Hand-over note, after the visit to the assembly plant

The customer assembles small electrical parts on lines that he builds, runs and repairs himself. He wants a compact pneumatic rotary parallel gripper: two fingers take a part, turn it over and set it down. He needs 1,000 a year, for new stations and as spares.

**Gripping.** Parts weigh up to 0.1 kg. Each finger travels 2 mm and closes with 11 N at 0.5 MPa, up to 180 times a minute.

**Turning.** 180 degrees, each end adjustable by 5 degrees either way on the machine, with the angle readable. 0.3 N m at 0.5 MPa, and a quarter turn in 0.07 s. No free play between the turning drive and the fingers.

**Supply.** Filtered air at 0.25 to 0.7 MPa, with traces of compressor oil, from two 5/2 valves with throttles. Hoses and switch cables must stay still while the gripper turns, because twisted hoses are his commonest repair.

**Room.** At most 45 mm wide, 55 mm deep and 120 mm high, adjusters included and air fittings not. At most 350 g.

**It must fit what he has:**
- M5 air ports
- Back bracket: two M4 bolts from the front, 32.5 mm apart
- Top plate: four M3 on a 33 mm square, round a 36.5 mm centring boss
- Side bracket: two M4, 23 mm apart, with a 3 mm dowel hole and slot 21 mm apart
- His jaws: two M2.5 screws, 5.7 mm apart, on fingers 5 mm wide that stand 11.2 mm apart when closed
- His switches: 4 mm round ones for the grip, ones for 6.5 mm bores at the two ends of the turn

**Repair.** His fitters want to open it with hand tools and change worn seals themselves.

**Cost.** About 180 euros to make. Processes and suppliers are open.

**Design reasoning**

**What the air does to the parts**

Strength is judged at 0.7 MPa, performance at 0.5 MPa. The worst steady loads are 0.84 N m against an end stop and 28 N on a finger, midway between its jaw screws. The 0.1 kg part is a small load: two fingers at 11 N and a friction of 0.2 hold 4.4 N against its weight of 1 N.

**Design decisions**

1. **A single vane turns the gripper, on the same axis.**
   - A rack on a pinion of 5 mm radius travels 16.6 mm for 190 degrees. Rack, pistons, travel and end caps come to about 55 mm. That is too long for the width and leaves no depth for adjusters. It also adds toothed parts to the cost.
   - The vane chamber is 26 mm across and 16 mm high, round a 9 mm hub. Torque is 0.5 × 16 × (13² − 4.5²) / 2 = 595 N mm. I estimate that the seals take up to 270, which leaves 0.32 N m. A chamber 15 mm high gives only 558 before friction.

2. **The gripping cylinder is inside the turning stem.** A separate gripper on a turntable would drag its hoses round. Here the ports are in the still housing. Air crosses into two ring grooves on the 16.9 mm stem, between three O-rings.

3. **Elbow levers drive the fingers.**
   - The piston is 10 mm with a 4.46 mm rod. It closes with 31 N, or about 28 N after its seals. Half of that, times the lever ratio of 1.05, is 14.7 N at each finger, which leaves a quarter for friction. A 9 mm piston would give about 11 N with nothing left.
   - A 45 degree wedge with a friction of 0.15 on both faces gives 14 / tan 62° = 7.4 N. A steeper wedge recovers the force through a longer stroke, but still slides under load at every grip.
   - Both levers share one pin in the rod, so the fingers stay centred.
   - Play takes 0.16 mm at each finger: 0.05 at the lever's tip, 0.05 at its pivot and 0.06 at the centre pin. A piston stroke of 2.1 mm would leave 1.84 mm of travel. The stroke is therefore 2.31 mm, which moves a finger 2.2 mm and leaves 2.04.

4. **The fingers run on balls.**
   - In a plain slide, 11 N at 9 mm above a 10.8 mm slide would cost about 2.8 N of friction, and the levers would have under 1 N left.
   - Each finger has two rows of six 1.5 mm balls in hardened, ground races, with a preload of 0.002 mm.
   - The balls fill 9 mm of the 10.8 mm between the end plates. They need 1.1 mm of the rest to roll.

5. **Vane shaft and gripper are clamped into one rigid rotor.**
   - A loose coupling would forgive misalignment but give free play. Instead, a steel stop lever is screwed and dowelled to the gripper body, and an M3 set screw clamps it on a flat of the shaft.
   - The rotor then runs in four ball bearings: a 6803 and a 6802 at the gripper, two 685 at the vane. The lever's recess must therefore run true to its socket within 0.01 mm.
   - The actuator's pilot has 0.2 mm of play, so the shaft centres it before the tie screws are tightened.

6. **The stops act on the lever, not on the vane.** Two M4 bolts meet its arm at least 10.75 mm from the axis, with about 840 / 10.75 = 78 N. One turn of a bolt moves that end by 3 to 4 degrees. A scale on the gripper's head is read against a pointer. A top plate over 3 mm thick begins to cover its common lines, and one of 7.6 mm hides them. The lines for the two ends are therefore 10 mm longer and show above plates up to 15 mm thick. On such a plate a stick-on mark from the box, set straight above the pointer, takes over from it.

7. **Magnets work the switches, so no cable turns.** A ring magnet on the piston serves two grooves in front. A magnet on a lever below the vane shaft serves two bores in the lower case.

8. **The cost aim settles the shells.** A die-cast housing needs a far dearer die than an extrusion, and then the same bores. An aluminium extrusion brings the switch channel, its grooves and the side recesses in its section. The two vane cases are milled from square bar. Lever tips and forks are left unground, with 0.05 mm of play.

9. **The chamber seals are NBR, because of the oil in the air.** One lip, bonded to the shaft, runs unbroken round the vane and both hub ends. A frame seal surrounds the fixed partition.

**Drive against need at 0.5 MPa**

| | Need | Available |
|---|---|---|
| Rotation | 0.3 N m | 0.32 N m after seals, estimated |
| Each finger | 11 N | 14.7 N before lever and guide friction |

At a stop, the air also presses the shaft sideways, on the 13.8 mm from the partition's edge to the vane's tip: 0.7 × 16 × 13.8 = 155 N. Each 685 takes about half of that, 78 N, under a third of its static rating; the stop pushes the other way and relieves the upper one. Blocked in mid-swing, the air acts on 17.5 mm: 196 N, or 98 N each, still under half. A wave washer preloads the two gripper bearings with 45 N. At the root of a finger, 28 × 6.45 / (5 × 3.6² / 6) = 17 MPa.

**How each piece is made**

- Housing: 6063 extrusion, sawn, milled, bored and anodised
- Vane cases: 6061, milled and anodised
- Gripper body: 6061, turned, milled, engraved and anodised
- Vane shaft and piston: stainless 303, turned and milled
- Rod cover: brass, turned
- Stop lever: 42CrMo4, milled and broached, then bored true to the socket
- Elbow levers, guide and fingers: stainless 420, milled and hardened; pivot holes and races ground
- Ball plates: stainless 304, laser cut
- Cap and partition in acetal, switch guide in PA6, magnet lever in ABS: injection moulded with draft; the cap's barbs need two slides
- Vane seal and partition seal: NBR, compression moulded; bumper cut from sheet
- Bought: bearings, O-rings, balls, magnets, pins, rivets, circlip, wave washer, screws and lock nuts; loose in the box, the check valve and the stick-on mark, neither of which is in the model yet

**Order of assembly**

1. Press the lower bearing and the partition dowels into the lower case. Add the case O-ring, the vane shaft and the partition with its seal.
2. Close with the upper case and its bearing. Fit the magnet lever and the cap.
3. Put seal, magnet, bumper, rod cover and circlip on the piston, then slide in the centre pin with a drop of threadlocker. Slide this into the gripper body with the circlip held shut.
4. Hook on the levers and fit their pins and set screws.
5. Rivet the inner end plate to each finger, load fingers and balls into the guide and rivet on the outer end plates. Screw the guide down over the lever tips.
6. Press the top bearing on the stem and add the union O-rings. Plug the housing's cross drillings and insert the gripper from above.
7. From below, fit wave washer, lower bearing and stop lever.
8. Offer up the actuator at mid-swing with the tie screws finger tight. Tighten the shaft's set screw through the hole in the front channel, then the tie screws.
9. Snap in the switch guide. Fit and set the stop bolts, and test for leaks.

**What a fitter can renew**

Screws and centre pin have removable threadlocker, and the lever pins slide out once their set screws are off. The O-rings and the partition seal can be changed singly with hand tools. For the three on the stem the lower bearing slides off, and for the one on the rod the centre pin is pushed out; press fits there would need pressing tools. Stop lever and bore wall keep the two in place, at the price of a trace of run-out. The vane seal comes with its shaft. Fingers, balls and guide are riveted together and are changed as a set. The switch guide must come off to reach the shaft's set screw. Its hooks are square, so a spare should be at hand.

**Check against the brief**

Two questions hold up the release: the model that follows has neither a vane seal that comes off its shaft nor a brake, and the buyer must say whether he needs them.

| Target | Verdict |
|---|---|
| Part of 0.1 kg | Met at rest if the grip reaches 11 N: 4.4 N of hold against 1 N; the jolt at the stops is to be tested |
| 2 mm per finger | Not yet shown: 2.2 mm less 0.16 of play leaves 2.04, but the tolerances of piston, bumper, rod cover and circlip groove have to be added up, and the stroke lengthened if they exceed the 0.04 in hand |
| 11 N per finger | To be tested; needs three quarters of the ideal force |
| 180 grips a minute | To be tested with the check valve fitted, as it may delay the opening; 2.31 mm at 40 mm/s takes 0.06 s each way |
| 180 degrees, ends ±5, readable | Met with top plates up to 3 mm thick, and up to 15 mm once the stick-on mark is added: screwing a bolt 0.9 mm in or 1.1 mm out moves its end by 5 degrees, and the 5 degree scale shows above the plate at both ends |
| 0.3 N m | To be tested; the margin rests on the friction estimate |
| Quarter turn in 0.07 s | To be tested; 1.87 cm³ through a 1.2 mm orifice means 24 m/s |
| No free play in the turn | None as drawn while the screws at shaft, stop lever and guide stay tight, at the price of exact alignment; whether the M3 set screw holds the shaft against 0.84 N m and the jolts must be worked out |
| 0.25 to 0.7 MPa | To be tested; at 0.25 the vane gives 0.30 N m against up to 0.27 of friction |
| Still hoses and cables | Met: all four ports and four switch places are in the housing and vane cases, which don't turn |
| 45 × 55 × 120 mm | Met: 40 × 48.1 × 106.5, stop bolts backed out |
| 350 g | Estimated 305 g without the check valve, to be weighed with it |
| Ports, brackets, jaws, switches | Met by size (M5; M4 at 32.5 and 23 mm, dowels at 21; M3 on 33; M2.5 at 5.7) if the end switches hold themselves in their bores and the 4 mm ones bring their holders. The boss is 36.5 mm across down to its root, so his top plates fit as they are; a foot of 37.5 mm would need a chamfer at their bore |
| Seals changed by the fitters | Partly missed: the vane seal needs a new shaft; the others are changed singly with hand tools. Question to the buyer: may the vane seal and its shaft be one spare, fitted with hand tools? If not, a seal that slips on the vane has to be worked out |
| 180 euros | Not costed; quotes for 1,000 a year, die and moulds included, are still to be had; the extrusion, the bar-milled cases and the unground lever tips serve it, but the check valve adds to it |

There is no brake. If the air fails, the rotor can turn; if the buyer can't allow that, a brake must be added. The gripper alone would also lose its grip. A pilot-operated check valve with a hand vent, to be opened before any repair, therefore comes in the box. It screws into the closing port like an air fitting, takes its pilot air from the opening hose and keeps the part held. It adds cost, and how long the seals hold the air is to be tested. The stops have no dampers, so only the throttles can slow the turn of a heavy part. The blow of 0.1 kg at full speed has to be calculated before release: if the stops can't bear it, they need dampers, as slowing would miss the 0.07 s.

design.py (build123d, millimetres) builds the pieces and their assembly, and ends with product, the parts list, where each made piece names the folder of its shop programs. Its other words: bodies: what moves as one, the first standing still; joins: how the copies of a body hold; joints: a tree, each at 0 in the pose drawn; after: joints that move first; flexible: thin and springy; stops: copies that meet at the end of a range; loops: pins that close a linkage; order: each copy with the way it comes from, and how far; show: about six seconds of the product at work; stands: false if it is held, hung or bolted down; mounted: what a wall, door or bench holds; along: threaded on before the wire is fixed; in_place: wound, tied or threaded where it sits; yearly: how many are made in a year; spec: the ratings, loads, sizes and flows of such a product; drives: what moves each axis; tools: tool points with their payload. Part 1 of 2:

FILE: design.py
"""Pneumatic rotary gripper, size 10: a parallel gripper that a vane actuator turns through 180 degrees."""
import math
from collections import namedtuple

from build123d import *


# ---- Holes and fits
Tapped = namedtuple("Tapped", "d depth mouth")
Reamed = namedtuple("Reamed", "d depth")
PITCH = {1.6: 0.35, 2: 0.4, 2.5: 0.45, 3: 0.5, 4: 0.7, 5: 0.8}  # ISO 261 coarse
POINT = 140  # carbide drills
TAP_RUNOUT = 1.7  # pitches of drilled hole under a thread
REAM_STOCK, REAM_RUNOUT = 0.15, 0.6
EDGE, LEAD = 0.3, 0.5  # broken edge, lead-in
PRESS, PUSH, SLIP, PLAY = 0.006, 0.01, 0.02, 0.04  # on the diameter: the first is tight, the others are free
CORD, GLAND_W, GLAND_DEEP, STATIC_DEEP = 1, 1.3, 0.9, 0.8  # greased O-rings, squeezed 10% where they run and 20% at rest
SEAL_LEAD, SEAL_RAMP = 0.3, 30  # lead-in for a seal: on the radius, and degrees from the axis

# ---- Ball bearings: bore, outside, width, outside of the inner ring, ball
Bearing = namedtuple("Bearing", "bore d w ring ball")
TOP_BEARING = Bearing(17, 26, 5, 19.9, 2.4)  # 6803
LOW_BEARING = Bearing(15, 24, 5, 17.9, 2.4)  # 6802
VANE_BEARING = Bearing(5, 11, 5, 6.9, 1.6)  # 685 ZZ
RING_GAP, SHOULDER, RELIEF = 0.2, 1.5, 0.3  # a seat's shoulder bears on the outer ring only
WAVE_D, WAVE_BORE, WAVE_T, WAVES, WAVE_FREE, WAVE_FITTED = 23.7, 21, 0.3, 4, 1.1, 0.5  # preloads the gripper's bearings with 45 N

# ---- Heights above the floor
CAP_H, CASE_Z, SEAM_Z, HOUSING_Z = 7.5, 10.5, 26, 38
VANE_Z, BODY_Z = 27.6, 50  # middle of the vane, lower end of the gripper body

# ---- Vane cases; z from their seam
CASE_W, CORNER = 39, 2
LOWER_H, UPPER_H = SEAM_Z - CASE_Z, HOUSING_Z - SEAM_Z
NECK_D, NECK_END = 30.5, CAP_H - SEAM_Z
CAP_BORE, CAP_BORE_DEEP, CATCH_D, CATCH_W = 28, 4, 28.8, 1.5
CHAMBER_D, CHAMBER_H, CHAMBER_CORNER = 26, 16, 1
CHAMBER_LEAD = 0.35  # the lead-ins of the two halves make a vee at the seam, which a bead on each seal fills
CHAMBER_FLOOR, CHAMBER_ROOF = VANE_Z - SEAM_Z - CHAMBER_H / 2, VANE_Z - SEAM_Z + CHAMBER_H / 2
TONGUE_D, TONGUE_BORE, TONGUE_H, SEAM_GROOVE_W = 31, 28.2, 1, 1.5
FACE_RING, SEAM_GROOVE_DEEP = TONGUE_D - 2 * CORD, TONGUE_H + STATIC_DEEP
PILOT_H, PILOT_PLAY = 5, 0.2  # the shaft centres the actuator within this play before the tie screws are tightened
SHAFT_HOLE = 6.5
LOWER_SEAT = NECK_END + CAP_BORE_DEEP + VANE_BEARING.w
UPPER_SEAT = UPPER_H + PILOT_H - VANE_BEARING.w
TIE_X, TIE_Y, FLUTE_W = 16.7, 10.3, 8.2
TIE_HOLE, TIE_LENGTH, FLUTE_DEEP, FLUTE_R = 3.4, 18, 5.7, 3.2
CASE_SCREW_X, CASE_SCREW_Y, CASE_SCREW_SEAT, CASE_SCREW_LENGTH = 11, 15, 7.5, 12
CASE_SCREW_HOLE, CASE_SCREW_BORE, CASE_TAP = 3.4, 6, Tapped(3, 5.3, 3.4)
SENSOR_X, SENSOR_Z, SENSOR_D, SENSOR_MOUTH, SENSOR_MOUTH_DEEP = 9.8, -10.5, 6.5, 7.2, 1.3
SENSOR_DEEP = 32
PORT = Tapped(5, 5, 5.6)  # M5 x 0.8 air port
VANE_PORT_X, VANE_PORT_Z, VANE_PORT = 5.5, 5.5, PORT._replace(depth=4.5)
ORIFICE_D, ORIFICE_DEEP = 1.2, 9

# ---- Vane shaft, its seal and the partition; z from the middle of the vane
HUB_D, SEAL_JOURNAL, SHAFT_RING, SHAFT_SEAL_Z = 9, 6.4, 4.5, 9.15
VANE_T, VANE_R, VANE_H, VANE_ROOT = 3, 11.7, 13.4, 4.2
ANCHOR_D, ANCHOR_Y, ANCHOR_Z = 2.5, 9, 3.5  # holes through which the rubber locks itself to the vane
SHAFT_LOW, SHAFT_TOP, LOW_FLAT, TOP_FLAT = -20.6, 21.9, 3.7, 5
FLAT_Y = 2  # one flat at each end, opposite the vane, so that each lever goes on one way only
SHAFT_D, JOURNAL, SHAFT_FLAT, SHAFT_TAP = VANE_BEARING.bore - SLIP, VANE_BEARING.bore - PUSH, FLAT_Y - SLIP, Tapped(2, 5.2, 2.3)
LOW_SHOULDER, TOP_SHOULDER = LOWER_SEAT + SEAM_Z - VANE_Z, UPPER_SEAT + SEAM_Z - VANE_Z - PLAY
LINING_T, LINING_GAP, LIP_W, LIP_SQUEEZE = 5, 0.25, 0.5, 0.25  # NBR of 70 Shore A, drawn as in the mould; once it has shrunk on the vane, the lip is squeezed 12%
PARTITION_D, PARTITION_Y, PARTITION_GAP, PARTITION_HOLE = 11, -(CHAMBER_D + HUB_D) / 4, 0.15, 2.15
FRAME_T, FRAME_BAND, FRAME_LIP, FRAME_GROOVE, FRAME_SQUEEZE = 2, 2, 1, 2.2, 0.2  # NBR of 70 Shore A, squeezed 10%; it fills 85% of its groove
DOWEL_X, DOWEL_LENGTH, DOWEL_LOW, DOWEL_UP = 3.2, 22, Reamed(2, 3), Reamed(2.05, 3.5)
DOWELS = [(-DOWEL_X, PARTITION_Y), (DOWEL_X, PARTITION_Y)]
DRAFT = 1

# ---- Magnet lever; z from its top face
ARM_HUB_D, ARM_HUB_H, ARM_SOCKET, ARM_W, ARM_T, ARM_HOLE, ARM_SCREW_LENGTH = 7.6, 5, 3.5, 3, 1.8, 2.2, 6
MAGNET_R, MAGNET_D, MAGNET_H, MAGNET_BOSS_D, MAGNET_BOSS_H, GLUE = 9, 3, 2, 5.4, 3.2, 0.1

# ---- Cap
CAP_D, CAP_FOOT_D, CAP_EDGE, CAP_TURN = 29.2, 28, 1, -10
CAP_INSIDE, CAP_FLOOR, SKIRT_H, SKIRT_D = 26, 1.3, 3.8, 27.8
BARB_D, BARB_LAND, BARB_PLAY = 28.6, 0.15, 0.05  # a barb leads in at 30 degrees and holds at 45: about 25 N on, 40 N off
TAB_W, SLIT_Z = 4.2, 4.5
SLIT_W = 1  # 0.7 would leave a fin of steel in the mould

# ---- Housing; z from its underside
HOUSING_W, HOUSING_H = 40, 35
BOSS_D, BOSS_H = 36.5, 2.5
HOUSING_TOP = HOUSING_H + BOSS_H
RECESS_W, RECESS_DEEP = 15, 0.5
CHANNEL_W, CHANNEL_Y = 14.8, -15.3
SWITCH_X, SWITCH_Y, SWITCH_D = 3.8, -16.4, 4.6  # grooves for 4 mm auto switches, whose holders go in the switch guide
CAVITY_D, LOW_SEAT_FROM, UNION_D = 27, 13, 17
DUCT_RELIEF, DUCT_RAMP = 0.4, 14  # each duct opens in a shallow vee, so that the O-rings pass clear of its edge
ACCESS_D, ACCESS_DEEP = 4, 2.5  # behind the switch guide, for the set screw of the stop lever
TOP_PITCH, TOP_TAP = 33, Tapped(3, 6, 3.8)
TIE_TAP = Tapped(3, 7, 3.4)
MOUNT_X, MOUNT_Z, MOUNT_D, MOUNT_BORE, MOUNT_BORE_DEEP, MOUNT_MOUTH = 16.25, 16.8, 4.5, 8, 3, 5.3
STOP_X, STOP_Z, STOP_TAP, STOP_LENGTH = 12, 9.5, Tapped(4, 20, 4.4), 25
GRIP_PORT_X, OPEN_PORT_Z, CLOSE_PORT_Z, OPEN_DUCT_Z = 11.3, 24, 28.2, 22.8
DUCT_D, DUCT_DEEP, CROSS_DEEP = 1.6, 20.5, 11.5
PLUG_D, PLUG_SEAT, PLUG_DEEP = 2, 1.85, 2  # the ball irons its own seat into the drilled hole
SIDE_Y, SIDE_Z, SIDE_TAP = 11.5, 28.5, Tapped(4, 6, 4.8)
KEY_Z, KEY_HOLE, KEY_SLOT_Z, KEY_SLOT_L = 31, Reamed(3, 3), 10, 5

# ---- Switch guide; x across, y up the housing, z out from the floor of the channel
HOLDER_W, HOLDER_H, HOLDER_T, HOLDER_GAP = 14.6, 34.2, 4.2, 0.2
WINDOW_LOW, WINDOW_STEP, WINDOW_RAMP, WINDOW_TOP = 2.3, 14.5, 0.8, 31.9
RIB_LOW, RIB_TOP, RAIL_LOW, RAIL_TOP = 1.9, 2.9, 0.7, 1.2
LEDGE_T = 0.8  # a switch holder, 5.5 wide, drops in below the step, slides up behind the lips and is jacked against them
TROUGH_D, TROUGH_Z = 4.1, 1.9  # for the body of a 4 mm auto switch, 22 long
BACK_T, BACK_TOP, NOTCH_D, NOTCH_DEEP = 0.8, 13.3, 3, 1
POINTER_W, POINTER_H, POINTER_T, POINTER_Y = 1.7, 2.9, 0.3, 31
PEG_Y, PEG_D, PEG_L, PEG_HOLE, PEG_HOLE_DEEP = (20, 30), 1.8, 2.5, 2, 3
HOOK_Y, HOOK_L, HOOK_H, HOOK_BARB = (BACK_TOP + WINDOW_TOP) / 2, 3, 1.3, 0.5
HOOK_SLOT_D, HOOK_SLOT_L, HOOK_SLOT_W, HOOK_SLOT_DEEP = 10, 4, 1.5, 0.6
PEG_HOLES = [(0, HOLDER_GAP + y) for y in PEG_Y]

# ---- Stop lever; z from the end of the gripper body
LEVER_HUB_D, LEVER_T, LEVER_RIM, STOP_ARM_W, STOP_ARM_R, STOP_ARM_ROOT = 17.6, 5, 1, 4, 13.2, 1.6
LEVER_SCREW_X, LEVER_SCREW_HOLE, LEVER_SCREW_LENGTH, LEVER_TAP = 5.1, 2.9, 10, Tapped(2.5, 5.7, 2.8)
DRIVE_PIN_Y, DRIVE_PIN_LENGTH, DRIVE_HOLE, DRIVE_SOCKET = 4.8, 8, Reamed(3, 5), Reamed(3.05, 3.2)
CLAMP_TAP, CLAMP_LENGTH, CLAMP_Z = Tapped(3, 7.8, 3.6), 6, -LEVER_T / 2  # a set screw on the flat of the vane shaft takes out all play
SWING, TRIM, STOP_TIP = 90, 5, 2.5  # each bolt sets its end of the swing by TRIM either way; ISO 4026 M4 flat point

# ---- Gripper body; z from its lower end
BODY_UP = BODY_Z - HOUSING_Z
STEM_D, STEM_FROM, COLLAR_D = 16.9, LEVER_RIM + LOW_BEARING.w, 19.5
COLLAR_Z = HOUSING_TOP - BODY_UP
UNION_RING, UNION_SEALS = 15, (8.3, 13.5, 18.6)
AIR_LEVELS, AIR_W, AIR_ROOT, AIR_HOLE = (OPEN_DUCT_Z - BODY_UP, CLOSE_PORT_Z - BODY_UP), 1.6, 14.9, 1
BORE_RELIEF, BORE_RELIEF_W, BORE_RAMP = 0.25, 1.1, 25  # the piston seal passes clear of the upper air hole
HEAD_D, HEAD_FROM, HEAD_TOP = 30.5, 26, 42.5
BORE_D, BORE_FLOOR, COVER_BORE, COVER_SEAT = 10, 7.6, 11, 25
CLIP_GROOVE_D, CLIP_GROOVE_W, CLIP_T = 11.4, 1.1, 1  # DIN 472 size 11
SEAT_Z = 37.4
SLOT_W, SLOT_L, SLOT_FLOOR = 3.1, 27.4, 30.8
PIVOT_Y, PIVOT_Z, PIVOT_D, PIVOT_LENGTH = 7.5, 34, 3, 14
JACK_Z, SPOT_D, SPOT_X = 39.8, 4.2, 12
SET_TAP, JACK_TAP, SET_LENGTH = Tapped(4, 5.1, SPOT_D), Tapped(4, 5.6, SPOT_D), 4
PIVOT_HOLE = Reamed(PIVOT_D + SLIP, SET_LENGTH + PIVOT_LENGTH)  # the pin slides out once its set screw is off
GUIDE_TAP = Tapped(1.6, 4.7, 1.9)
TICK_STEP, LONG_TICK_STEP, TICK_L, LONG_TICK_L, TICK_DEEP = 5, 45, 3.1, 4.6, 0.11
END_TICK_MORE = 10  # the lines for the ends of the swing show above a top plate up to 15 thick

# ---- Piston and rod cover; z from the underside of each
STROKE, TRAVEL = 2.31, 2.2  # of the piston, and of each finger before play takes 0.16
ROD_D, PISTON_D, PISTON_RING = 4.5, 9.9, 8
ROD_GLAND = ROD_D - PLAY + 2 * GLAND_DEEP - SLIP  # the groove of the rod seal, which it squeezes 11%
FORK_D, ROD_STEP = 4, 20.3  # the forked end is thinner than the rod and passes through the rod seal without touching it
FOOT_D, FOOT_H, PISTON_TOP, BUMPER_SEAT = 3, 3.2, 5.9, 10.3
RING_MAGNET_D, RING_MAGNET_H = 9, 3  # on the foot, midway in the reach of a switch that senses 6 behind its tip
BUMPER_D, BUMPER_T = 8, 1
CENTRE_PIN_D, CENTRE_PIN_Z = 2, PIVOT_Z - STROKE / 2 - BORE_FLOOR
CENTRE_PIN_LENGTH = COVER_BORE - 1  # the wall of the bore keeps it in the rod
ROD_TOP, FORK_W, FORK_DEEP = CENTRE_PIN_Z + 2, 2.1, 5
COVER_Z = BORE_FLOOR + BUMPER_SEAT + BUMPER_T + STROKE
FLANGE_D, FLANGE_T, COVER_FLOAT = 10.9, 1.8, 0.2  # the air holds the cover up against its circlip
CLIP_Z = COVER_SEAT + FLANGE_T + COVER_FLOAT
CLIP_GROOVE_Z = CLIP_Z + CLIP_T - CLIP_GROOVE_W / 2
COVER_H, COVER_SEAL_Z, ROD_SEAL_Z = CLIP_Z - COVER_Z, 1.7, 4.1

# ---- Elbow lever; flat about its pivot, fork toward -x, tip toward +y
ELBOW_ARM = math.hypot(PIVOT_Y, STROKE / 2)
TIP_ARM = ELBOW_ARM * TRAVEL / STROKE
ELBOW_TILT = math.degrees(math.atan2(STROKE / 2, PIVOT_Y))
ELBOW_T, ELBOW_R, ELBOW_HOLE, ELBOW_FILLET = 3, 2.5, 3.03, 1.1
TIP_D, TIP_T, TIP_FROM, TIP_NECK, TIP_ROOT = 3, 1.6, 3, 1.8, 3.6
PRONG_T, PRONG_FROM, PRONG_PAST, PRONG_GAP, JAW_BACK = 0.95, 4.8, 0.9, 0.05, 0.3
ELBOW_PLAY = 0.05  # of the tip in its pocket and of the fork on its pin, which run as milled and hardened

# ---- Guide; z from its underside
GUIDE_W, GUIDE_L, GUIDE_H, TRACK_W, TRACK_FLOOR, TRACK_CORNER = 16, 29, 5.6, 6.4, 2.8, 0.5
UNDERCUT_W, UNDERCUT_DEEP = 5, 0.4
GUIDE_SCREW_X, GUIDE_SCREW_Y, GUIDE_SCREW_HOLE, GUIDE_SCREW_BORE, GUIDE_SCREW_DEEP = 5.8, 10.5, 1.8, 3.4, 1.7
GUIDE_SCREW_LENGTH, WINDOW_W, WINDOW_L, FORK_ROOM_D, FORK_ROOM_DEEP = 8, 3.2, 8, 6, 0.9
BALL_D, BALL_X, BALL_Z = 1.5, 2.85, 4.3
ARCH_R, CONTACT, PRELOAD = 0.79, 45, 0.002  # gothic arches; the balls are picked by gauge to be tight in them
ARCH_OFFSET = ARCH_R - (BALL_D - PRELOAD) / 2
RACE_ROOT, RACE_DEEP = 0.5, 0.79  # grease groove at the point of each arch
BALLS, BALL_PITCH = 6, 1.6  # in each row, loose, with room to roll by half the stroke

# ---- Finger; y from the axis of rotation with the fingers closed, z from the ball races
FINGER_W, FINGER_T, CLOSED_GAP, FINGER_TOP = 5, 4, 11.2, 14.8
SLIDE_FROM, SLIDE_TO, SLIDE_LOW, SLIDE_TOP = 0.9, 11.7, -1.2, 2.5
FINGER_TAP, FINGER_HOLE_END, FINGER_HOLE_PITCH = Tapped(2.5, FINGER_T, 3.1), 3, 5.7
FINGER_HOLES = (FINGER_TOP - FINGER_HOLE_END, FINGER_TOP - FINGER_HOLE_END - FINGER_HOLE_PITCH)
NICK_W, NICK_DEEP = 0.5, 0.2  # grinding relief at the root
POCKET_Y, POCKET_W, POCKET_DEEP, POCKET_R = PIVOT_Y - TRAVEL / 2, 3.2, 2.6, 0.8
PLATE_T = 0.3
PLATE_SIDE = [(2.2, -1.15), (3.1, -0.3), (3.1, 0.3), (2.4, 1), (2.4, 2.4)]
RIVETS, RIVET_HEAD_D, RIVET_HEAD_H = [(0, 1.5), (-1.2, 0), (1.2, 0)], 1.1, 0.3
RIVET_D, RIVET_L, RIVET_HOLE_DEEP, PLATE_HOLE = 0.6, 2, 2, 0.7
RIVET_KNURL, RIVET_PILOT = 0.65, 0.4  # the knurl is driven into a hole of the rivet's nominal size


def four(x, y):
    return [(x, y), (-x, y), (-x, -y), (x, -y)]


def tap_drill(hole):
    return round(hole.d - PITCH[hole.d], 2)


def tap_drill_depth(hole):
    return hole.depth + TAP_RUNOUT * PITCH[hole.d]


def point_length(d):
    return d / 2 / math.tan(math.radians(POINT / 2))


def ramp(rise, angle=SEAL_RAMP):
    """Length of a cone that rises so far on the radius."""
    return rise / math.tan(math.radians(angle))


def front(y):
    """A face that looks toward -y; places on it are (x, z)."""
    return Plane((0, y, 0), x_dir=(1, 0, 0), z_dir=(0, -1, 0))


def flank(x):
    """A face that looks outward along x; places on it are (rightward as seen, z)."""
    way = math.copysign(1, x)
    return Plane((x, 0, 0), x_dir=(0, way, 0), z_dir=(way, 0, 0))


def underside(z):
    """A face that looks down; places on it are (-x, y)."""
    return Plane((0, 0, z), x_dir=(-1, 0, 0), z_dir=(0, 0, -1))


def turned(*steps):
    """Half section of a round shape, from (diameter, z) along its outline."""
    with BuildSketch(Plane.XZ) as half:
        ends = [(0, z) for d, z in (steps[-1], steps[0]) if d]
        with BuildLine():
            Polyline(*[(d / 2, z) for d, z in steps], *ends, close=True)
        make_face()
    return half.sketch


def groove(inner, outer, z, width):
    """Half section of a ring groove, with its middle at z."""
    with BuildSketch(Plane.XZ) as half:
        with Locations(((inner + outer) / 4, z)):
            Rectangle((outer - inner) / 2, width)
    return half.sketch


def recess(d, mouth, floor, lead=EDGE, angle=45):
    """Half section of a flat-bottomed bore with its lead-in."""
    return turned((d + 2 * lead, mouth), (d, mouth + math.copysign(ramp(lead, angle), floor - mouth)), (d, floor))


def spigot(d, root, end, lead=EDGE):
    """Half section of a round boss with a chamfered end."""
    return turned((d, root), (d, end - math.copysign(lead, end - root)), (d - 2 * lead, end))


def drilled(d, depth):
    return turned((d, 0), (d, -depth), (0, -depth - point_length(d)))


def tapped(hole):
    core, deep = tap_drill(hole), tap_drill_depth(hole)
    return turned((hole.mouth, 0), (hole.d, (hole.d - hole.mouth) / 2), (hole.d, -hole.depth), (core, -hole.depth), (core, -deep), (0, -deep - point_length(core)))


def reamed(hole):
    core, deep = hole.d - REAM_STOCK, hole.depth + REAM_RUNOUT
    return turned((hole.d + 2 * EDGE, 0), (hole.d, -EDGE), (hole.d, -hole.depth), (core, -hole.depth), (core, -deep), (0, -deep - point_length(core)))


def holes(section, face, places):
    """Sinks a hole of that half section into the part in hand, at each place on the face."""
    tool = Solid.revolve(section.face(), 360, Axis.Z)
    with Locations(*[face.location * Location(place) for place in places]):
        add(tool, mode=Mode.SUBTRACT)


def bearing_seat(bearing, mouth, floor, fit):
    """Bores the part in hand for an outer ring, with a relief under the inner one."""
    revolve(recess(bearing.d + fit, mouth, floor), Axis.Z, mode=Mode.SUBTRACT)
    clear = bearing.d - 2 * SHOULDER
    revolve(turned((clear, floor), (clear, floor + math.copysign(RELIEF, floor - mouth))), Axis.Z, mode=Mode.SUBTRACT)


# ---- Vane actuator
def case_outline(width=CASE_W):
    with BuildSketch() as outline:
        Rectangle(width, width)
        chamfer(outline.vertices(), CORNER)
    return outline.sketch


def fluted_outline():
    """The lower case has flutes for the heads of the tie screws."""
    with BuildSketch() as outline:
        add(case_outline())
        with Locations(*four(CASE_W / 2, TIE_Y)):
            RectangleRounded(2 * FLUTE_DEEP, FLUTE_W, FLUTE_R, mode=Mode.SUBTRACT)
    return outline.sketch


def chamber_half(end, seat):
    """Half sections of the chamber from the seam to one end, and of the shaft seal's bore from there to the bearing's seat."""
    with BuildSketch(Plane.XZ) as half:
        wall = CHAMBER_D / 2
        with BuildLine():
            Polyline((0, 0), (wall + CHAMBER_LEAD, 0), (wall, math.copysign(ramp(CHAMBER_LEAD), end)), (wall, end), (0, end), close=True)
        make_face()
        fillet(half.vertices().sort_by_distance((wall, end))[0], CHAMBER_CORNER)
    return half.sketch, recess(SHAFT_HOLE, end, seat, SEAL_LEAD, SEAL_RAMP)


def make_lower_case():
    with BuildPart() as case:
        extrude(case_outline(), -LOWER_H)
        chamfer(case.edges().filter_by(Plane.XY), EDGE)
        extrude(fluted_outline(), -LOWER_H, mode=Mode.INTERSECT)
        revolve(spigot(NECK_D, -LOWER_H, NECK_END), Axis.Z)
        # groove for the tongue and its O-ring, chamber, shaft seal and bearing seat
        revolve(recess(TONGUE_D, 0, -SEAM_GROOVE_DEEP), Axis.Z, mode=Mode.SUBTRACT)
        Cylinder(TONGUE_D / 2 - SEAM_GROOVE_W, SEAM_GROOVE_DEEP, align=(Align.CENTER, Align.CENTER, Align.MAX))
        for section in chamber_half(CHAMBER_FLOOR, LOWER_SEAT):
            revolve(section, Axis.Z, mode=Mode.SUBTRACT)
        revolve(recess(CAP_BORE, NECK_END, NECK_END + CAP_BORE_DEEP), Axis.Z, mode=Mode.SUBTRACT)
        revolve(groove(CAP_BORE, CATCH_D, NECK_END + CAP_BORE_DEEP - CATCH_W / 2, CATCH_W), Axis.Z, mode=Mode.SUBTRACT)
        bearing_seat(VANE_BEARING, NECK_END + CAP_BORE_DEEP, LOWER_SEAT, -PRESS)
        holes(tapped(CASE_TAP), Plane.XY, four(CASE_SCREW_X, CASE_SCREW_Y))
        holes(reamed(DOWEL_LOW), Plane.XY.offset(CHAMBER_FLOOR), DOWELS)
        # bores for the two rotation switches
        sensors = [(-SENSOR_X, SENSOR_Z), (SENSOR_X, SENSOR_Z)]
        holes(drilled(SENSOR_D, SENSOR_DEEP), front(-CASE_W / 2), sensors)
        holes(turned((SENSOR_MOUTH, 0), (SENSOR_MOUTH, -SENSOR_MOUTH_DEEP)), front(-CASE_W / 2), sensors)
    return case.part


def make_upper_case():
    with BuildPart() as case:
        extrude(case_outline(), UPPER_H)
        chamfer(case.edges().filter_by(Plane.XY), EDGE)
        # pilot, tongue, chamber, shaft seal, bearing seat and screw holes
        revolve(spigot(CAVITY_D - PILOT_PLAY, UPPER_H, UPPER_H + PILOT_H), Axis.Z)
        revolve(groove(TONGUE_BORE, TONGUE_D - PLAY, -TONGUE_H / 2, TONGUE_H), Axis.Z)
        for section in chamber_half(CHAMBER_ROOF, UPPER_SEAT):
            revolve(section, Axis.Z, mode=Mode.SUBTRACT)
        bearing_seat(VANE_BEARING, UPPER_H + PILOT_H, UPPER_SEAT, -PRESS)
        with Locations(*four(TIE_X, TIE_Y)):
            Hole(TIE_HOLE / 2)
        with Locations(*[(x, y, UPPER_H) for x, y in four(CASE_SCREW_X, CASE_SCREW_Y)]):
            CounterBoreHole(CASE_SCREW_HOLE / 2, CASE_SCREW_BORE / 2, UPPER_H - CASE_SCREW_SEAT)
        holes(reamed(DOWEL_UP), underside(CHAMBER_ROOF), DOWELS)
        # rotation ports, one to each side of the partition
        ports = [(-VANE_PORT_X, VANE_PORT_Z), (VANE_PORT_X, VANE_PORT_Z)]
        holes(tapped(VANE_PORT), front(-CASE_W / 2), ports)
        holes(drilled(ORIFICE_D, ORIFICE_DEEP), front(-CASE_W / 2), ports)
    return case.part


def vane_outline(reach):
    """The hub with a blade out to reach."""
    with BuildSketch() as outline:
        Circle(HUB_D / 2)
        Rectangle(VANE_T, reach, align=(Align.CENTER, Align.MIN))
        fillet([v for v in outline.vertices() if 1 < v.Y < HUB_D / 2], VANE_ROOT)
    return outline.sketch


def make_vane_shaft():
    with BuildPart() as shaft:
        with BuildSketch():
            add(vane_outline(CHAMBER_D / 2))
            Circle(VANE_R, mode=Mode.INTERSECT)
        extrude(amount=VANE_H / 2, both=True)
        for shoulder in (LOW_SHOULDER, TOP_SHOULDER):
            revolve(spigot(SEAL_JOURNAL, 0, shoulder, EDGE / 2), Axis.Z)
        revolve(spigot(JOURNAL, LOW_SHOULDER, SHAFT_LOW), Axis.Z)
        revolve(turned((JOURNAL, TOP_SHOULDER), (JOURNAL, TOP_SHOULDER + VANE_BEARING.w), (SHAFT_D, TOP_SHOULDER + VANE_BEARING.w + LEAD)), Axis.Z)
        revolve(spigot(SHAFT_D, TOP_SHOULDER, SHAFT_TOP), Axis.Z)
        for z in (-SHAFT_SEAL_Z, SHAFT_SEAL_Z):
            revolve(groove(SHAFT_HOLE - 2 * GLAND_DEEP, SHAFT_HOLE, z, GLAND_W), Axis.Z, mode=Mode.SUBTRACT)
        # flats for the magnet lever and the stop lever
        for end, length in ((SHAFT_LOW, LOW_FLAT), (SHAFT_TOP, TOP_FLAT)):
            with Locations((0, -SHAFT_FLAT, end)):
                Box(HUB_D, HUB_D, 2 * length, align=(Align.CENTER, Align.MAX, Align.CENTER), mode=Mode.SUBTRACT)
        with Locations(*[Location((0, ANCHOR_Y, z), (0, 90, 0)) for z in (-ANCHOR_Z, ANCHOR_Z)]):
            Hole(ANCHOR_D / 2)
        holes(tapped(SHAFT_TAP), underside(SHAFT_LOW), [(0, 0)])
    return shaft.part


def chamber_section(grow, inner, x=0, bead=True):
    """The chamber's section toward +y from the radius inner, larger all round by grow; a seal has a bead for the vee at the seam."""
    wall, seam = CHAMBER_D / 2 + grow, SEAM_Z - VANE_Z
    with BuildSketch(Plane.YZ.offset(x)) as section:
        with Locations((inner, 0)):
            Rectangle(wall - inner, CHAMBER_H + 2 * grow, align=(Align.MIN, Align.CENTER))
        fillet(section.vertices().group_by(Axis.X)[-1], CHAMBER_CORNER + grow)
        if bead:
            Polygon((wall, seam - ramp(CHAMBER_LEAD)), (wall + CHAMBER_LEAD, seam), (wall, seam + ramp(CHAMBER_LEAD)), align=None)
    return section.sketch


def make_vane_seal():  # bonded rubber, with one unbroken lip round the vane and both ends of the hub
    shaft = make_vane_shaft()
    foot, crest, rise, rim = CHAMBER_H / 2 - LINING_GAP, CHAMBER_H / 2 + LIP_SQUEEZE, LINING_GAP + LIP_SQUEEZE, HUB_D / 2
    with BuildPart() as seal:
        with BuildSketch():
            Rectangle(LINING_T, CHAMBER_D, align=(Align.CENTER, Align.MIN))
            add(vane_outline(VANE_R))
        extrude(amount=crest, both=True)
        revolve(chamber_section(-LINING_GAP, 0, bead=False).rotate(Axis.Z, 90), Axis.Z, mode=Mode.INTERSECT)
        flanks = [(-LIP_W / 2 - 2 * rise, 2 * rise), (-LIP_W / 2, 0), (LIP_W / 2, 0), (LIP_W / 2 + 2 * rise, 2 * rise)]
        loft([chamber_section(LIP_SQUEEZE - drop, rim - LIP_W / 2, x) for x, drop in flanks], ruled=True)
        # the hub's lips run on the flat floor and roof, outside the mouths of the shaft's bores
        with BuildSketch(Plane.XZ):
            Polygon((rim - LIP_W - rise, -foot), (rim - LIP_W, -crest), (rim, -crest), (rim, crest), (rim - LIP_W, crest), (rim - LIP_W - rise, foot), align=None)
        revolve(axis=Axis.Z)
        add(shaft, mode=Mode.SUBTRACT)
    return seal.part


FRAME_L, FRAME_H = (CHAMBER_D - HUB_D) / 2 + 2 * FRAME_SQUEEZE, CHAMBER_H + 2 * FRAME_SQUEEZE


def make_partition():
    with BuildPart() as block:
        with BuildSketch():
            with Locations((0, PARTITION_Y)):
                Circle(PARTITION_D / 2)
            Circle(CHAMBER_D / 2 - PARTITION_GAP, mode=Mode.INTERSECT)
            Circle(HUB_D / 2 + LINING_GAP, mode=Mode.SUBTRACT)
        extrude(amount=CHAMBER_H / 2 - PARTITION_GAP, taper=DRAFT / 2)
        revolve(chamber_section(SLIP - PARTITION_GAP, 0, bead=False), Axis.Z, mode=Mode.INTERSECT)
        # the groove for the frame seal, its flanks drafted from the middle
        half, flare = FRAME_GROOVE / 2, FRAME_H / 2 * math.tan(math.radians(DRAFT / 2))
        with BuildPart(mode=Mode.SUBTRACT):
            with BuildSketch(Plane.XZ):
                Polygon((-half + flare, 0), (half - flare, 0), (half, FRAME_H / 2), (-half, FRAME_H / 2), align=None)
            extrude(amount=CHAMBER_D)
            with BuildSketch():
                with Locations((0, PARTITION_Y)):
                    Rectangle(PARTITION_D, FRAME_L - 2 * FRAME_BAND + 2 * flare)
            extrude(amount=FRAME_H / 2 - FRAME_BAND, taper=DRAFT / 2, mode=Mode.SUBTRACT)
        mirror(about=Plane.XY)
        with Locations(*DOWELS):
            Hole(PARTITION_HOLE / 2)
    return block.part


def make_partition_seal():  # a moulded frame with a lip all round
    flanks = [(-FRAME_T / 2, FRAME_LIP), (-LIP_W / 2, 0), (LIP_W / 2, 0), (FRAME_T / 2, FRAME_LIP)]
    with BuildPart() as seal:
        loft([chamber_section(FRAME_SQUEEZE - drop, HUB_D / 2 - FRAME_SQUEEZE + drop, x) for x, drop in flanks], ruled=True)
        with Locations((0, -PARTITION_Y)):
            Box(FRAME_T, FRAME_L - 2 * FRAME_BAND, FRAME_H - 2 * FRAME_BAND, mode=Mode.SUBTRACT)
    return seal.part


def shaft_socket(z):
    """The D-shaped hole for an end of the vane shaft."""
    with BuildSketch(Plane.XY.offset(z)) as socket:
        Circle(VANE_BEARING.bore / 2)
        with Locations((0, -FLAT_Y)):
            Rectangle(HUB_D, HUB_D, align=(Align.CENTER, Align.MAX), mode=Mode.SUBTRACT)
    return socket.sketch


def make_magnet_lever():
    with BuildPart() as lever:
        with BuildSketch():
            Rectangle(ARM_W, MAGNET_R, align=(Align.CENTER, Align.MIN))
        extrude(amount=-ARM_T, taper=DRAFT)
        for y, d, h in ((0, ARM_HUB_D, ARM_HUB_H), (MAGNET_R, MAGNET_BOSS_D, MAGNET_BOSS_H)):
            with Locations((0, y)):
                Cone(d / 2 - h * math.tan(math.radians(DRAFT)), d / 2, h, align=(Align.CENTER, Align.CENTER, Align.MAX))
        extrude(shaft_socket(-ARM_SOCKET), ARM_SOCKET, taper=-DRAFT / 2, mode=Mode.SUBTRACT)
        Hole(ARM_HOLE / 2)
        holes(recess(MAGNET_D + GLUE, 0, -MAGNET_H), Plane.XY, [(0, MAGNET_R)])
    return lever.part


def cap_outside():
    """Half section of the cap below its shoulder."""
    with BuildSketch(Plane.XZ) as half:
        Polygon((0, 0), (CAP_FOOT_D / 2, 0), (CAP_D / 2, CAP_H), (0, CAP_H), align=None)
        fillet(half.vertices().group_by(Axis.Y)[0].sort_by(Axis.X)[-1], CAP_EDGE)
    return half.sketch


CAP_TOP, BARB_Z = CAP_H + SKIRT_H, CAP_H + CAP_BORE_DEEP - CATCH_W + BARB_PLAY + (BARB_D - CAP_BORE) / 2


def make_cap():
    taper = 2 * math.tan(math.radians(DRAFT))
    with BuildPart() as cap:
        revolve(cap_outside(), Axis.Z)
        # skirt and barbs
        rim = SKIRT_D - SKIRT_H * taper
        revolve(turned((SKIRT_D, CAP_H), (rim, CAP_TOP)), Axis.Z)
        with BuildPart():
            revolve(turned((rim, BARB_Z - (BARB_D - rim) / 2), (BARB_D, BARB_Z), (BARB_D, BARB_Z + BARB_LAND), (rim, CAP_TOP)), Axis.Z)
            Box(TAB_W + SLIT_W, CAP_D, 2 * CAP_D, mode=Mode.INTERSECT)
        revolve(turned((CAP_INSIDE - (CAP_TOP - CAP_FLOOR) * taper, CAP_FLOOR), (CAP_INSIDE, CAP_TOP)), Axis.Z, mode=Mode.SUBTRACT)
        fillet(cap.edges().filter_by(GeomType.CIRCLE).filter_by_position(Axis.Z, CAP_FLOOR - 0.01, CAP_FLOOR + 0.01), CAP_EDGE)
        # two slits free each snap tab
        with BuildSketch(Plane.XZ):
            with Locations(*[(way * (TAB_W + SLIT_W) / 2, (SLIT_Z + CAP_TOP) / 2) for way in (-1, 1)]):
                Trapezoid(SLIT_W + (CAP_TOP - SLIT_Z) * taper, CAP_TOP - SLIT_Z, 90 - DRAFT, rotation=180)
        extrude(amount=CAP_D, both=True, mode=Mode.SUBTRACT)
    return cap.part


# ---- Housing
def housing_section():
    """The outline of the extrusion."""
    with BuildSketch() as section:
        add(case_outline(HOUSING_W))
        with Locations((-HOUSING_W / 2, 0), (HOUSING_W / 2, 0)):
            Rectangle(2 * RECESS_DEEP, RECESS_W, mode=Mode.SUBTRACT)
        with Locations((0, CHANNEL_Y)):
            Rectangle(CHANNEL_W, HOUSING_W, align=(Align.CENTER, Align.MAX), mode=Mode.SUBTRACT)
        with Locations((-SWITCH_X, SWITCH_Y), (SWITCH_X, SWITCH_Y)):
            Circle(SWITCH_D / 2, mode=Mode.SUBTRACT)
    return section.sketch


RECESS_X = HOUSING_W / 2 - RECESS_DEEP
HOOK_SLOT_X, HOOK_SLOT_Z = (CHANNEL_W - HOOK_SLOT_D) / 2 + HOOK_SLOT_DEEP, HOLDER_GAP + HOOK_Y
TOP_SEAT, LOW_SEAT = HOUSING_TOP - TOP_BEARING.w, LOW_SEAT_FROM + LOW_BEARING.w + WAVE_FITTED


def make_housing():
    face = front(-HOUSING_W / 2)
    with BuildPart() as housing:
        extrude(case_outline(HOUSING_W), HOUSING_H)
        chamfer(housing.edges().filter_by(Plane.XY), EDGE)
        revolve(spigot(BOSS_D, HOUSING_H, HOUSING_TOP), Axis.Z)
        extrude(housing_section(), HOUSING_TOP, mode=Mode.INTERSECT)
        # room for the stop lever, bearing seats and the bore of the rotary union
        revolve(recess(CAVITY_D, 0, LOW_SEAT_FROM), Axis.Z, mode=Mode.SUBTRACT)
        bearing_seat(LOW_BEARING, LOW_SEAT_FROM, LOW_SEAT, PUSH)
        bearing_seat(TOP_BEARING, HOUSING_TOP, TOP_SEAT, PUSH)
        revolve(recess(UNION_D, TOP_SEAT - RELIEF, LOW_SEAT, SEAL_LEAD, SEAL_RAMP), Axis.Z, mode=Mode.SUBTRACT)
        for z in (OPEN_DUCT_Z, CLOSE_PORT_Z):
            slope = ramp(DUCT_RELIEF, DUCT_RAMP)
            revolve(turned((UNION_D, z - slope), (UNION_D + 2 * DUCT_RELIEF, z), (UNION_D, z + slope)), Axis.Z, mode=Mode.SUBTRACT)
        holes(tapped(TIE_TAP), underside(0), four(TIE_X, TIE_Y))
        # top, front and side mounting
        holes(tapped(TOP_TAP), Plane.XY.offset(HOUSING_H), four(TOP_PITCH / 2, TOP_PITCH / 2))
        for section in (recess(MOUNT_BORE, 0, -MOUNT_BORE_DEEP, EDGE / 2), recess(MOUNT_D, -MOUNT_BORE_DEEP, -HOUSING_W, (MOUNT_MOUTH - MOUNT_D) / 2)):
            holes(section, face, [(-MOUNT_X, MOUNT_Z), (MOUNT_X, MOUNT_Z)])
        holes(tapped(SIDE_TAP), flank(-HOUSING_W / 2), [(-SIDE_Y, SIDE_Z), (SIDE_Y, SIDE_Z)])
        holes(reamed(KEY_HOLE), flank(-RECESS_X), [(0, KEY_Z)])
        with BuildSketch(flank(-RECESS_X)):
            with Locations((0, KEY_SLOT_Z)):
                SlotOverall(KEY_SLOT_L, KEY_HOLE.d, rotation=90)
        extrude(amount=-KEY_HOLE.depth, mode=Mode.SUBTRACT)
        holes(tapped(STOP_TAP), face, [(-STOP_X, STOP_Z), (STOP_X, STOP_Z)])
        # access to the stop lever's set screw, holes for the pegs of the switch guide and slots for its hooks
        holes(turned((ACCESS_D, 0), (ACCESS_D, -ACCESS_DEEP)), front(CHANNEL_Y), [(0, BODY_UP + CLAMP_Z)])
        holes(drilled(PEG_HOLE, PEG_HOLE_DEEP), front(CHANNEL_Y), PEG_HOLES)
        with BuildSketch(front(CHANNEL_Y)):
            with Locations((-HOOK_SLOT_X, HOOK_SLOT_Z), (HOOK_SLOT_X, HOOK_SLOT_Z)):
                SlotCenterToCenter(HOOK_SLOT_L, HOOK_SLOT_D, rotation=90)
        extrude(amount=HOOK_SLOT_W, mode=Mode.SUBTRACT)
        # each gripper port reaches the union by a duct and a plugged cross drilling
        for way, port_z, duct_z in ((-1, OPEN_PORT_Z, OPEN_DUCT_Z), (1, CLOSE_PORT_Z, CLOSE_PORT_Z)):
            holes(tapped(PORT), face, [(way * GRIP_PORT_X, port_z)])
            holes(drilled(DUCT_D, DUCT_DEEP), face, [(way * GRIP_PORT_X, duct_z)])
            holes(drilled(DUCT_D, CROSS_DEEP), flank(way * RECESS_X), [(0, duct_z)])
            holes(drilled(PLUG_SEAT, PLUG_DEEP), flank(way * RECESS_X), [(0, duct_z)])
    return housing.part


def holder_slots(grow=0):
    """The room behind the lips of the upper windows."""
    inner, outer = RIB_LOW / 2, HOLDER_W / 2 - RAIL_LOW
    with BuildSketch() as slots:
        with Locations(*[(way * (inner + outer) / 2, WINDOW_STEP) for way in (-1, 1)]):
            Rectangle(outer - inner + 2 * grow, WINDOW_TOP + HOLDER_GAP - WINDOW_STEP + grow, align=(Align.CENTER, Align.MIN))
    return slots.sketch


def make_switch_guide():
    edge, trough_z = HOLDER_W / 2, CHANNEL_Y - SWITCH_Y
    with BuildPart() as holder:
        with BuildSketch():
            Rectangle(HOLDER_W, HOLDER_H, align=(Align.CENTER, Align.MIN))
            with Locations((0, NOTCH_DEEP - NOTCH_D / 2)):
                Circle(NOTCH_D / 2, mode=Mode.SUBTRACT)
        extrude(amount=HOLDER_T, taper=DRAFT / 2)
        with BuildSketch():
            Polygon((RIB_LOW / 2, WINDOW_LOW), (edge - RAIL_LOW, WINDOW_LOW), (edge - RAIL_LOW, WINDOW_STEP), (edge - RAIL_TOP, WINDOW_STEP + WINDOW_RAMP),
                    (edge - RAIL_TOP, WINDOW_TOP), (RIB_TOP / 2, WINDOW_TOP), (RIB_TOP / 2, WINDOW_STEP + WINDOW_RAMP), (RIB_LOW / 2, WINDOW_STEP), align=None)
            mirror(about=Plane.YZ)
        extrude(amount=HOLDER_T, dir=(0, 0, 1), taper=-DRAFT / 2, mode=Mode.SUBTRACT)
        extrude(holder_slots(), HOLDER_T - LEDGE_T, taper=DRAFT / 2, mode=Mode.SUBTRACT)
        # the lower windows have a back wall, with troughs for the switches that lie in the housing's grooves
        with Locations((0, WINDOW_LOW - LEAD)):
            Box(HOLDER_W - RAIL_LOW, BACK_TOP - WINDOW_LOW + LEAD, BACK_T, align=(Align.CENTER, Align.MIN, Align.MIN))
        with BuildSketch(front(BACK_TOP)):
            with Locations((-SWITCH_X, trough_z), (SWITCH_X, trough_z)):
                Circle(SWITCH_D / 2 - GLUE)
            Rectangle(HOLDER_W, SWITCH_D, align=(Align.CENTER, Align.MAX), mode=Mode.INTERSECT)
        extrude(amount=BACK_TOP - NOTCH_DEEP)
        with BuildSketch(front(BACK_TOP)):
            with Locations((-SWITCH_X, TROUGH_Z), (SWITCH_X, TROUGH_Z)):
                Circle(TROUGH_D / 2)
        extrude(amount=BACK_TOP - WINDOW_LOW, mode=Mode.SUBTRACT)
        # the pointer that the scale is read against
        with BuildSketch(Plane.XY.offset(HOLDER_T)):
            Polygon((-POINTER_W / 2, POINTER_Y), (POINTER_W / 2, POINTER_Y), (0, POINTER_Y + POINTER_H), align=None)
        extrude(amount=POINTER_T)
        # a hook on each rail, which springs in as the guide is pushed home over its two pegs
        with BuildSketch(front(HOOK_Y)):
            root = edge - RAIL_LOW / 2
            Polygon((root, 0), (edge, 0), (edge + HOOK_BARB, HOOK_H - EDGE), (edge + HOOK_BARB, HOOK_H), (root, HOOK_H), align=None)
            mirror(about=Plane.YZ)
        extrude(amount=HOOK_L / 2, both=True)
        with Locations(*[(0, y) for y in PEG_Y]):
            Cylinder(PEG_D / 2, PEG_L, align=(Align.CENTER, Align.CENTER, Align.MAX))
        chamfer(holder.edges().group_by(Axis.Z)[0], EDGE)
    return holder.part


# ---- Gripper
def stop_lever_outline():
    with BuildSketch() as outline:
        Circle(LEVER_HUB_D / 2)
        Rectangle(STOP_ARM_W, CAVITY_D, align=(Align.CENTER, Align.MIN))
        Circle(STOP_ARM_R, mode=Mode.INTERSECT)
        fillet([v for v in outline.vertices() if 1 < v.Y < LEVER_HUB_D / 2], STOP_ARM_ROOT)
    return outline.sketch


def make_stop_lever():  # it joins vane shaft and gripper rigidly, so its pilot recess runs true to its socket within 0.01
    with BuildPart() as lever:
        extrude(stop_lever_outline(), -LEVER_T)
        revolve(turned((LEVER_HUB_D, 0), (LEVER_HUB_D, LEVER_RIM)), Axis.Z)
        revolve(recess(LOW_BEARING.bore, LEVER_RIM, 0), Axis.Z, mode=Mode.SUBTRACT)
        extrude(shaft_socket(0), -LEVER_T, mode=Mode.SUBTRACT)
        mouth = VANE_BEARING.bore + 2 * LEAD
        holes(turned((mouth, 0), (0, -mouth / 2)), underside(-LEVER_T), [(0, 0)])
        holes(tapped(CLAMP_TAP), front(-LEVER_HUB_D / 2), [(0, CLAMP_Z)])
        with Locations((-LEVER_SCREW_X, 0), (LEVER_SCREW_X, 0)):
            Hole(LEVER_SCREW_HOLE / 2)
        holes(reamed(DRIVE_SOCKET), Plane.XY, [(0, DRIVE_PIN_Y)])
    return lever.part


def stem_profile():
    """(diameter, z) from the lower end of the gripper body to the underside of its head."""
    low, top = LOW_BEARING.bore - PUSH, TOP_BEARING.bore + PRESS  # the low bearing slides off, so that fitters can reach the union's seals
    seat = COLLAR_Z - TOP_BEARING.w
    return [(low - 2 * EDGE, 0), (low, EDGE), (low, STEM_FROM), (STEM_D - 2 * EDGE, STEM_FROM), (STEM_D, STEM_FROM + EDGE),
            (STEM_D, seat - EDGE), (top, seat), (top, COLLAR_Z), (COLLAR_D, COLLAR_Z), (COLLAR_D, HEAD_FROM)]


def cylinder_profile():
    """(diameter, z) down the bore: the seat of the rod cover, a lead-in, and the relief in which the upper air hole opens."""
    wide, slope = BORE_D + 2 * BORE_RELIEF, ramp(BORE_RELIEF, BORE_RAMP)
    high, low = AIR_LEVELS[1] + BORE_RELIEF_W / 2, AIR_LEVELS[1] - BORE_RELIEF_W / 2
    return [(COVER_BORE + 2 * LEAD, SEAT_Z), (COVER_BORE, SEAT_Z - LEAD), (COVER_BORE, COVER_SEAT), (wide, COVER_SEAT), (BORE_D, COVER_SEAT - slope),
            (BORE_D, high + slope), (wide, high), (wide, low), (BORE_D, low - slope), (BORE_D, BORE_FLOOR)]


def ticks():
    """Angle and length of each line of the scale; the ends of the swing are read at 0 and 180 degrees."""
    return [(angle, (TICK_L if angle % LONG_TICK_STEP else LONG_TICK_L) + (END_TICK_MORE if min(angle % 180, -angle % 180) <= TRIM else 0))
            for angle in range(0, 360, TICK_STEP)]


def make_gripper_body():
    with BuildPart() as body:
        revolve(turned(*stem_profile()), Axis.Z)
        revolve(spigot(HEAD_D, HEAD_FROM, HEAD_TOP), Axis.Z)
        # rotary union: two air grooves between three seals
        for z in UNION_SEALS:
            revolve(groove(UNION_D - 2 * GLAND_DEEP, UNION_D, z, GLAND_W), Axis.Z, mode=Mode.SUBTRACT)
        for z in AIR_LEVELS:
            revolve(groove(AIR_ROOT, UNION_D, z, AIR_W), Axis.Z, mode=Mode.SUBTRACT)
        # cylinder, seat of the rod cover and circlip groove
        revolve(turned(*cylinder_profile()), Axis.Z, mode=Mode.SUBTRACT)
        revolve(groove(BORE_D, CLIP_GROOVE_D, CLIP_GROOVE_Z, CLIP_GROOVE_W), Axis.Z, mode=Mode.SUBTRACT)
        for way, z in zip((-1, 1), AIR_LEVELS):
            holes(drilled(AIR_HOLE, BORE_D / 2), flank(way * UNION_D / 2), [(0, z)])
        holes(tapped(LEVER_TAP), underside(0), [(-LEVER_SCREW_X, 0), (LEVER_SCREW_X, 0)])
        holes(reamed(DRIVE_HOLE), underside(0), [(0, DRIVE_PIN_Y)])
        # seat of the guide, and the slot for the levers under it
        with BuildSketch(Plane.XY.offset(SEAT_Z)):
            Rectangle(GUIDE_W, 2 * HEAD_D)
        extrude(amount=GUIDE_H, mode=Mode.SUBTRACT)
        with BuildSketch(Plane.XY.offset(SLOT_FLOOR)):
            SlotOverall(SLOT_L, SLOT_W, rotation=90)
        extrude(amount=SEAT_Z - SLOT_FLOOR, mode=Mode.SUBTRACT)
        holes(tapped(GUIDE_TAP), Plane.XY.offset(SEAT_Z), four(GUIDE_SCREW_X, GUIDE_SCREW_Y))
        # a lever pin goes in from each side; a third set screw bears on the side of the guide
        for way, z, hole in ((-1, PIVOT_Z, SET_TAP), (1, PIVOT_Z, SET_TAP), (-1, JACK_Z, JACK_TAP)):
            holes(turned((SPOT_D, HEAD_D / 2 - SPOT_X), (SPOT_D, 0)), flank(way * SPOT_X), [(PIVOT_Y, z)])
            holes(tapped(hole), flank(way * SPOT_X), [(PIVOT_Y, z)])
        for way in (-1, 1):
            holes(reamed(PIVOT_HOLE), flank(way * SPOT_X), [(PIVOT_Y, PIVOT_Z)])
        # the scale: vee lines
        for length in sorted({tick for _, tick in ticks()}):
            with BuildSketch(Plane.XY.offset(HEAD_FROM)):
                with Locations(*[Rot(0, 0, angle) * Pos(HEAD_D / 2, 0) for angle, tick in ticks() if tick == length]):
                    RegularPolygon(TICK_DEEP, 4)
            extrude(amount=length, mode=Mode.SUBTRACT)
    return body.part


PISTON_SEAL_Z = (FOOT_H + PISTON_TOP) / 2

def rod_profile():
    """(diameter, z) from the forked end to the seat of the bumper."""
    rod = ROD_D - PLAY
    return [(FORK_D - 2 * EDGE, ROD_TOP), (FORK_D, ROD_TOP - EDGE), (FORK_D, ROD_STEP + ramp((rod - FORK_D) / 2, BORE_RAMP)), (rod, ROD_STEP), (rod, BUMPER_SEAT)]


def make_piston():
    with BuildPart() as piston:
        revolve(spigot(FOOT_D - GLUE, FOOT_H, 0), Axis.Z)
        revolve(spigot(PISTON_D, PISTON_TOP, FOOT_H), Axis.Z)
        revolve(turned((BUMPER_D, PISTON_TOP), (BUMPER_D, BUMPER_SEAT)), Axis.Z)
        revolve(turned(*rod_profile()), Axis.Z)
        revolve(groove(BORE_D - 2 * GLAND_DEEP, BORE_D, PISTON_SEAL_Z, GLAND_W), Axis.Z, mode=Mode.SUBTRACT)
        with Locations((0, 0, ROD_TOP)):
            Box(FORK_W, 2 * ROD_D, 2 * FORK_DEEP, mode=Mode.SUBTRACT)
        with BuildSketch(Plane.XZ):
            with Locations((0, ROD_TOP)):
                RegularPolygon(FORK_W / 2 + EDGE, 4)
        extrude(amount=ROD_D, both=True, mode=Mode.SUBTRACT)
        with Locations(Location((0, 0, CENTRE_PIN_Z), (0, 90, 0))):
            Hole((CENTRE_PIN_D + SLIP) / 2)
    return piston.part


def make_rod_cover():
    with BuildPart() as cover:
        revolve(spigot(BORE_D - PLAY, COVER_H - FLANGE_T, 0), Axis.Z)
        revolve(turned((FLANGE_D, COVER_H - FLANGE_T), (FLANGE_D, COVER_H)), Axis.Z)
        revolve(recess(ROD_D, 0, COVER_H), Axis.Z, mode=Mode.SUBTRACT)
        revolve(groove(BORE_D - 2 * STATIC_DEEP, BORE_D, COVER_SEAL_Z, GLAND_W), Axis.Z, mode=Mode.SUBTRACT)
        revolve(groove(ROD_D - 1, ROD_GLAND, ROD_SEAL_Z, GLAND_W), Axis.Z, mode=Mode.SUBTRACT)
    return cover.part


def elbow_outline():
    with BuildSketch() as outline:
        Circle(ELBOW_R)
        Rectangle(ELBOW_ARM + PRONG_PAST, 2 * ELBOW_R, align=(Align.MAX, Align.CENTER))
        Polygon((-TIP_ROOT / 2, 0), (TIP_ROOT / 2, 0), (TIP_NECK / 2, TIP_ARM), (-TIP_NECK / 2, TIP_ARM), align=None)
        with Locations((0, TIP_ARM)):
            Circle((TIP_D - ELBOW_PLAY) / 2)
        fillet([v for v in outline.vertices() if 1 < v.Y < TIP_ARM - LEAD and LEAD < abs(v.X) < ELBOW_R], ELBOW_FILLET)
        with Locations((JAW_BACK - ELBOW_ARM - ELBOW_R, 0)):
            SlotCenterToCenter(2 * ELBOW_R, CENTRE_PIN_D + ELBOW_PLAY, mode=Mode.SUBTRACT)
        chamfer(outline.vertices().group_by(Axis.X)[0], EDGE)
    return outline.sketch


def make_elbow_lever():
    span = 2 * ELBOW_ARM
    with BuildPart() as lever:
        extrude(elbow_outline(), ELBOW_T / 2, both=True)
        # the tip is thinned to enter the finger; the forks of the two levers lie side by side in the rod
        for z, way in ((TIP_T / 2, 1), (-TIP_T / 2, -1)):
            with BuildSketch(Plane.XY.offset(z)):
                with Locations((0, TIP_FROM)):
                    Rectangle(span, span, align=(Align.CENTER, Align.MIN))
            extrude(amount=way * ELBOW_T, mode=Mode.SUBTRACT)
        for z, way in ((PRONG_GAP + PRONG_T, 1), (PRONG_GAP, -1)):
            with BuildSketch(Plane.XY.offset(z)):
                with Locations((-PRONG_FROM, 0)):
                    Rectangle(span, span, align=(Align.MAX, Align.CENTER))
            extrude(amount=way * ELBOW_T, mode=Mode.SUBTRACT)
        for side in (-ELBOW_T / 2, ELBOW_T / 2):
            revolve(recess(ELBOW_HOLE, side, -side), Axis.Z, mode=Mode.SUBTRACT)
    return lever.part


def guide_outline():
    with BuildSketch() as outline:
        Rectangle(GUIDE_W - PLAY, GUIDE_L)
        Circle(HEAD_D / 2, mode=Mode.INTERSECT)
    return outline.sketch


def race_section():
    """The two gothic arches about a row of balls: four arcs, each of which touches the balls at one point."""
    with BuildSketch() as race:
        Circle(BALL_D)
        for centre in PolarLocations(ARCH_OFFSET, 4, CONTACT):
            with Locations(centre):
                Circle(ARCH_R, mode=Mode.INTERSECT)
        SlotOverall(2 * RACE_DEEP, 2 * RACE_ROOT)
    return race.sketch


def make_guide():
    race = race_section()
    with BuildPart() as guide:
        extrude(guide_outline(), GUIDE_H)
        chamfer(guide.edges().filter_by(Plane.XY), EDGE)
        with BuildSketch(Plane.XZ):
            with Locations((0, TRACK_FLOOR)):
                RectangleRounded(TRACK_W, GUIDE_H, TRACK_CORNER, align=(Align.CENTER, Align.MIN))
            with Locations((-BALL_X, BALL_Z), (BALL_X, BALL_Z)):
                add(race)
            Rectangle(UNDERCUT_W, 2 * UNDERCUT_DEEP)
        extrude(amount=GUIDE_L, both=True, mode=Mode.SUBTRACT)
        with BuildSketch():
            with Locations((0, -PIVOT_Y), (0, PIVOT_Y)):
                SlotOverall(WINDOW_L, WINDOW_W, rotation=90)
        extrude(amount=TRACK_FLOOR, mode=Mode.SUBTRACT)
        Cylinder(FORK_ROOM_D / 2, 2 * FORK_ROOM_DEEP, mode=Mode.SUBTRACT)  # room for the forks of the levers
        with Locations(*[(x, y, GUIDE_H) for x, y in four(GUIDE_SCREW_X, GUIDE_SCREW_Y)]):
            CounterBoreHole(GUIDE_SCREW_HOLE / 2, GUIDE_SCREW_BORE / 2, GUIDE_SCREW_DEEP)
    return guide.part


GRIP_FACE, BACK_FACE = CLOSED_GAP / 2, CLOSED_GAP / 2 + FINGER_T


def finger_outline():
    with BuildSketch() as outline:
        with Locations((0, GRIP_FACE)):
            Rectangle(FINGER_W, FINGER_T, align=(Align.CENTER, Align.MIN))
        chamfer(outline.vertices(), EDGE)
    return outline.sketch


def slide_outline():
    with BuildSketch() as outline:
        with Locations((0, SLIDE_FROM)):
            Rectangle(FINGER_W, SLIDE_TO - SLIDE_FROM, align=(Align.CENTER, Align.MIN))
    return outline.sketch


def make_finger():
    race = race_section()
    with BuildPart() as finger:
        extrude(finger_outline(), FINGER_TOP)
        chamfer(finger.edges().group_by(Axis.Z)[-1], EDGE)
        for height in (SLIDE_TOP, SLIDE_LOW):
            extrude(slide_outline(), height)
        with Locations((0, GRIP_FACE, SLIDE_TOP), (0, BACK_FACE, SLIDE_TOP)):
            Box(FINGER_W, 2 * NICK_DEEP, NICK_W, align=(Align.CENTER, Align.CENTER, Align.MIN), mode=Mode.SUBTRACT)
        # races, and the pocket for the lever's tip
        with BuildSketch(Plane.XZ):
            with Locations((-BALL_X, 0), (BALL_X, 0)):
                add(race)
        extrude(amount=-GUIDE_L, mode=Mode.SUBTRACT)
        with BuildSketch(Plane.XY.offset(SLIDE_LOW)):
            with Locations((0, POCKET_Y)):
                RectangleRounded(POCKET_W, TIP_D, POCKET_R)
        extrude(amount=POCKET_DEEP, mode=Mode.SUBTRACT)
        chamfer(finger.faces().sort_by(Axis.Z)[0].inner_wires()[0].edges(), EDGE)
        d, through, mouth = FINGER_TAP
        sink = (mouth - d) / 2
        holes(turned((mouth, 0), (d, -sink), (d, sink - through), (mouth, -through)), front(GRIP_FACE), [(0, z) for z in FINGER_HOLES])
        for end in (front(SLIDE_FROM), Plane((0, SLIDE_TO, 0), x_dir=(-1, 0, 0), z_dir=(0, 1, 0))):
            holes(drilled(RIVET_D, RIVET_HOLE_DEEP), end, RIVETS)
    return finger.part


PLATE_OUTLINE = PLATE_SIDE + [(-x, y) for x, y in reversed(PLATE_SIDE)]


def make_ball_plate():
    with BuildPart() as plate:
        with BuildSketch():
            Polygon(*PLATE_OUTLINE, align=None)
            with Locations(*RIVETS):
                Circle(PLATE_HOLE / 2, mode=Mode.SUBTRACT)
        extrude(amount=PLATE_T)
    return plate.part


def make_ring(bore, d, height, edge=0):
    with BuildPart() as ring:
        Cylinder(d / 2, height, align=(Align.CENTER, Align.CENTER, Align.MIN))
        if edge:
            chamfer(ring.edges().filter_by(GeomType.CIRCLE), edge)
        if bore:
            Hole(bore / 2)
    return ring.part


def make_bumper():
    return make_ring(ROD_D, BUMPER_D, BUMPER_T)


# ---- Bought parts
CAP_SCREWS = {1.6: (3, 1.5), 2: (3.8, 1.5), 2.5: (4.5, 2), 3: (5.5, 2.5)}  # ISO 4762: head, key
NUT_AF, NUT_H = 7, 2  # ISO 4035 M4
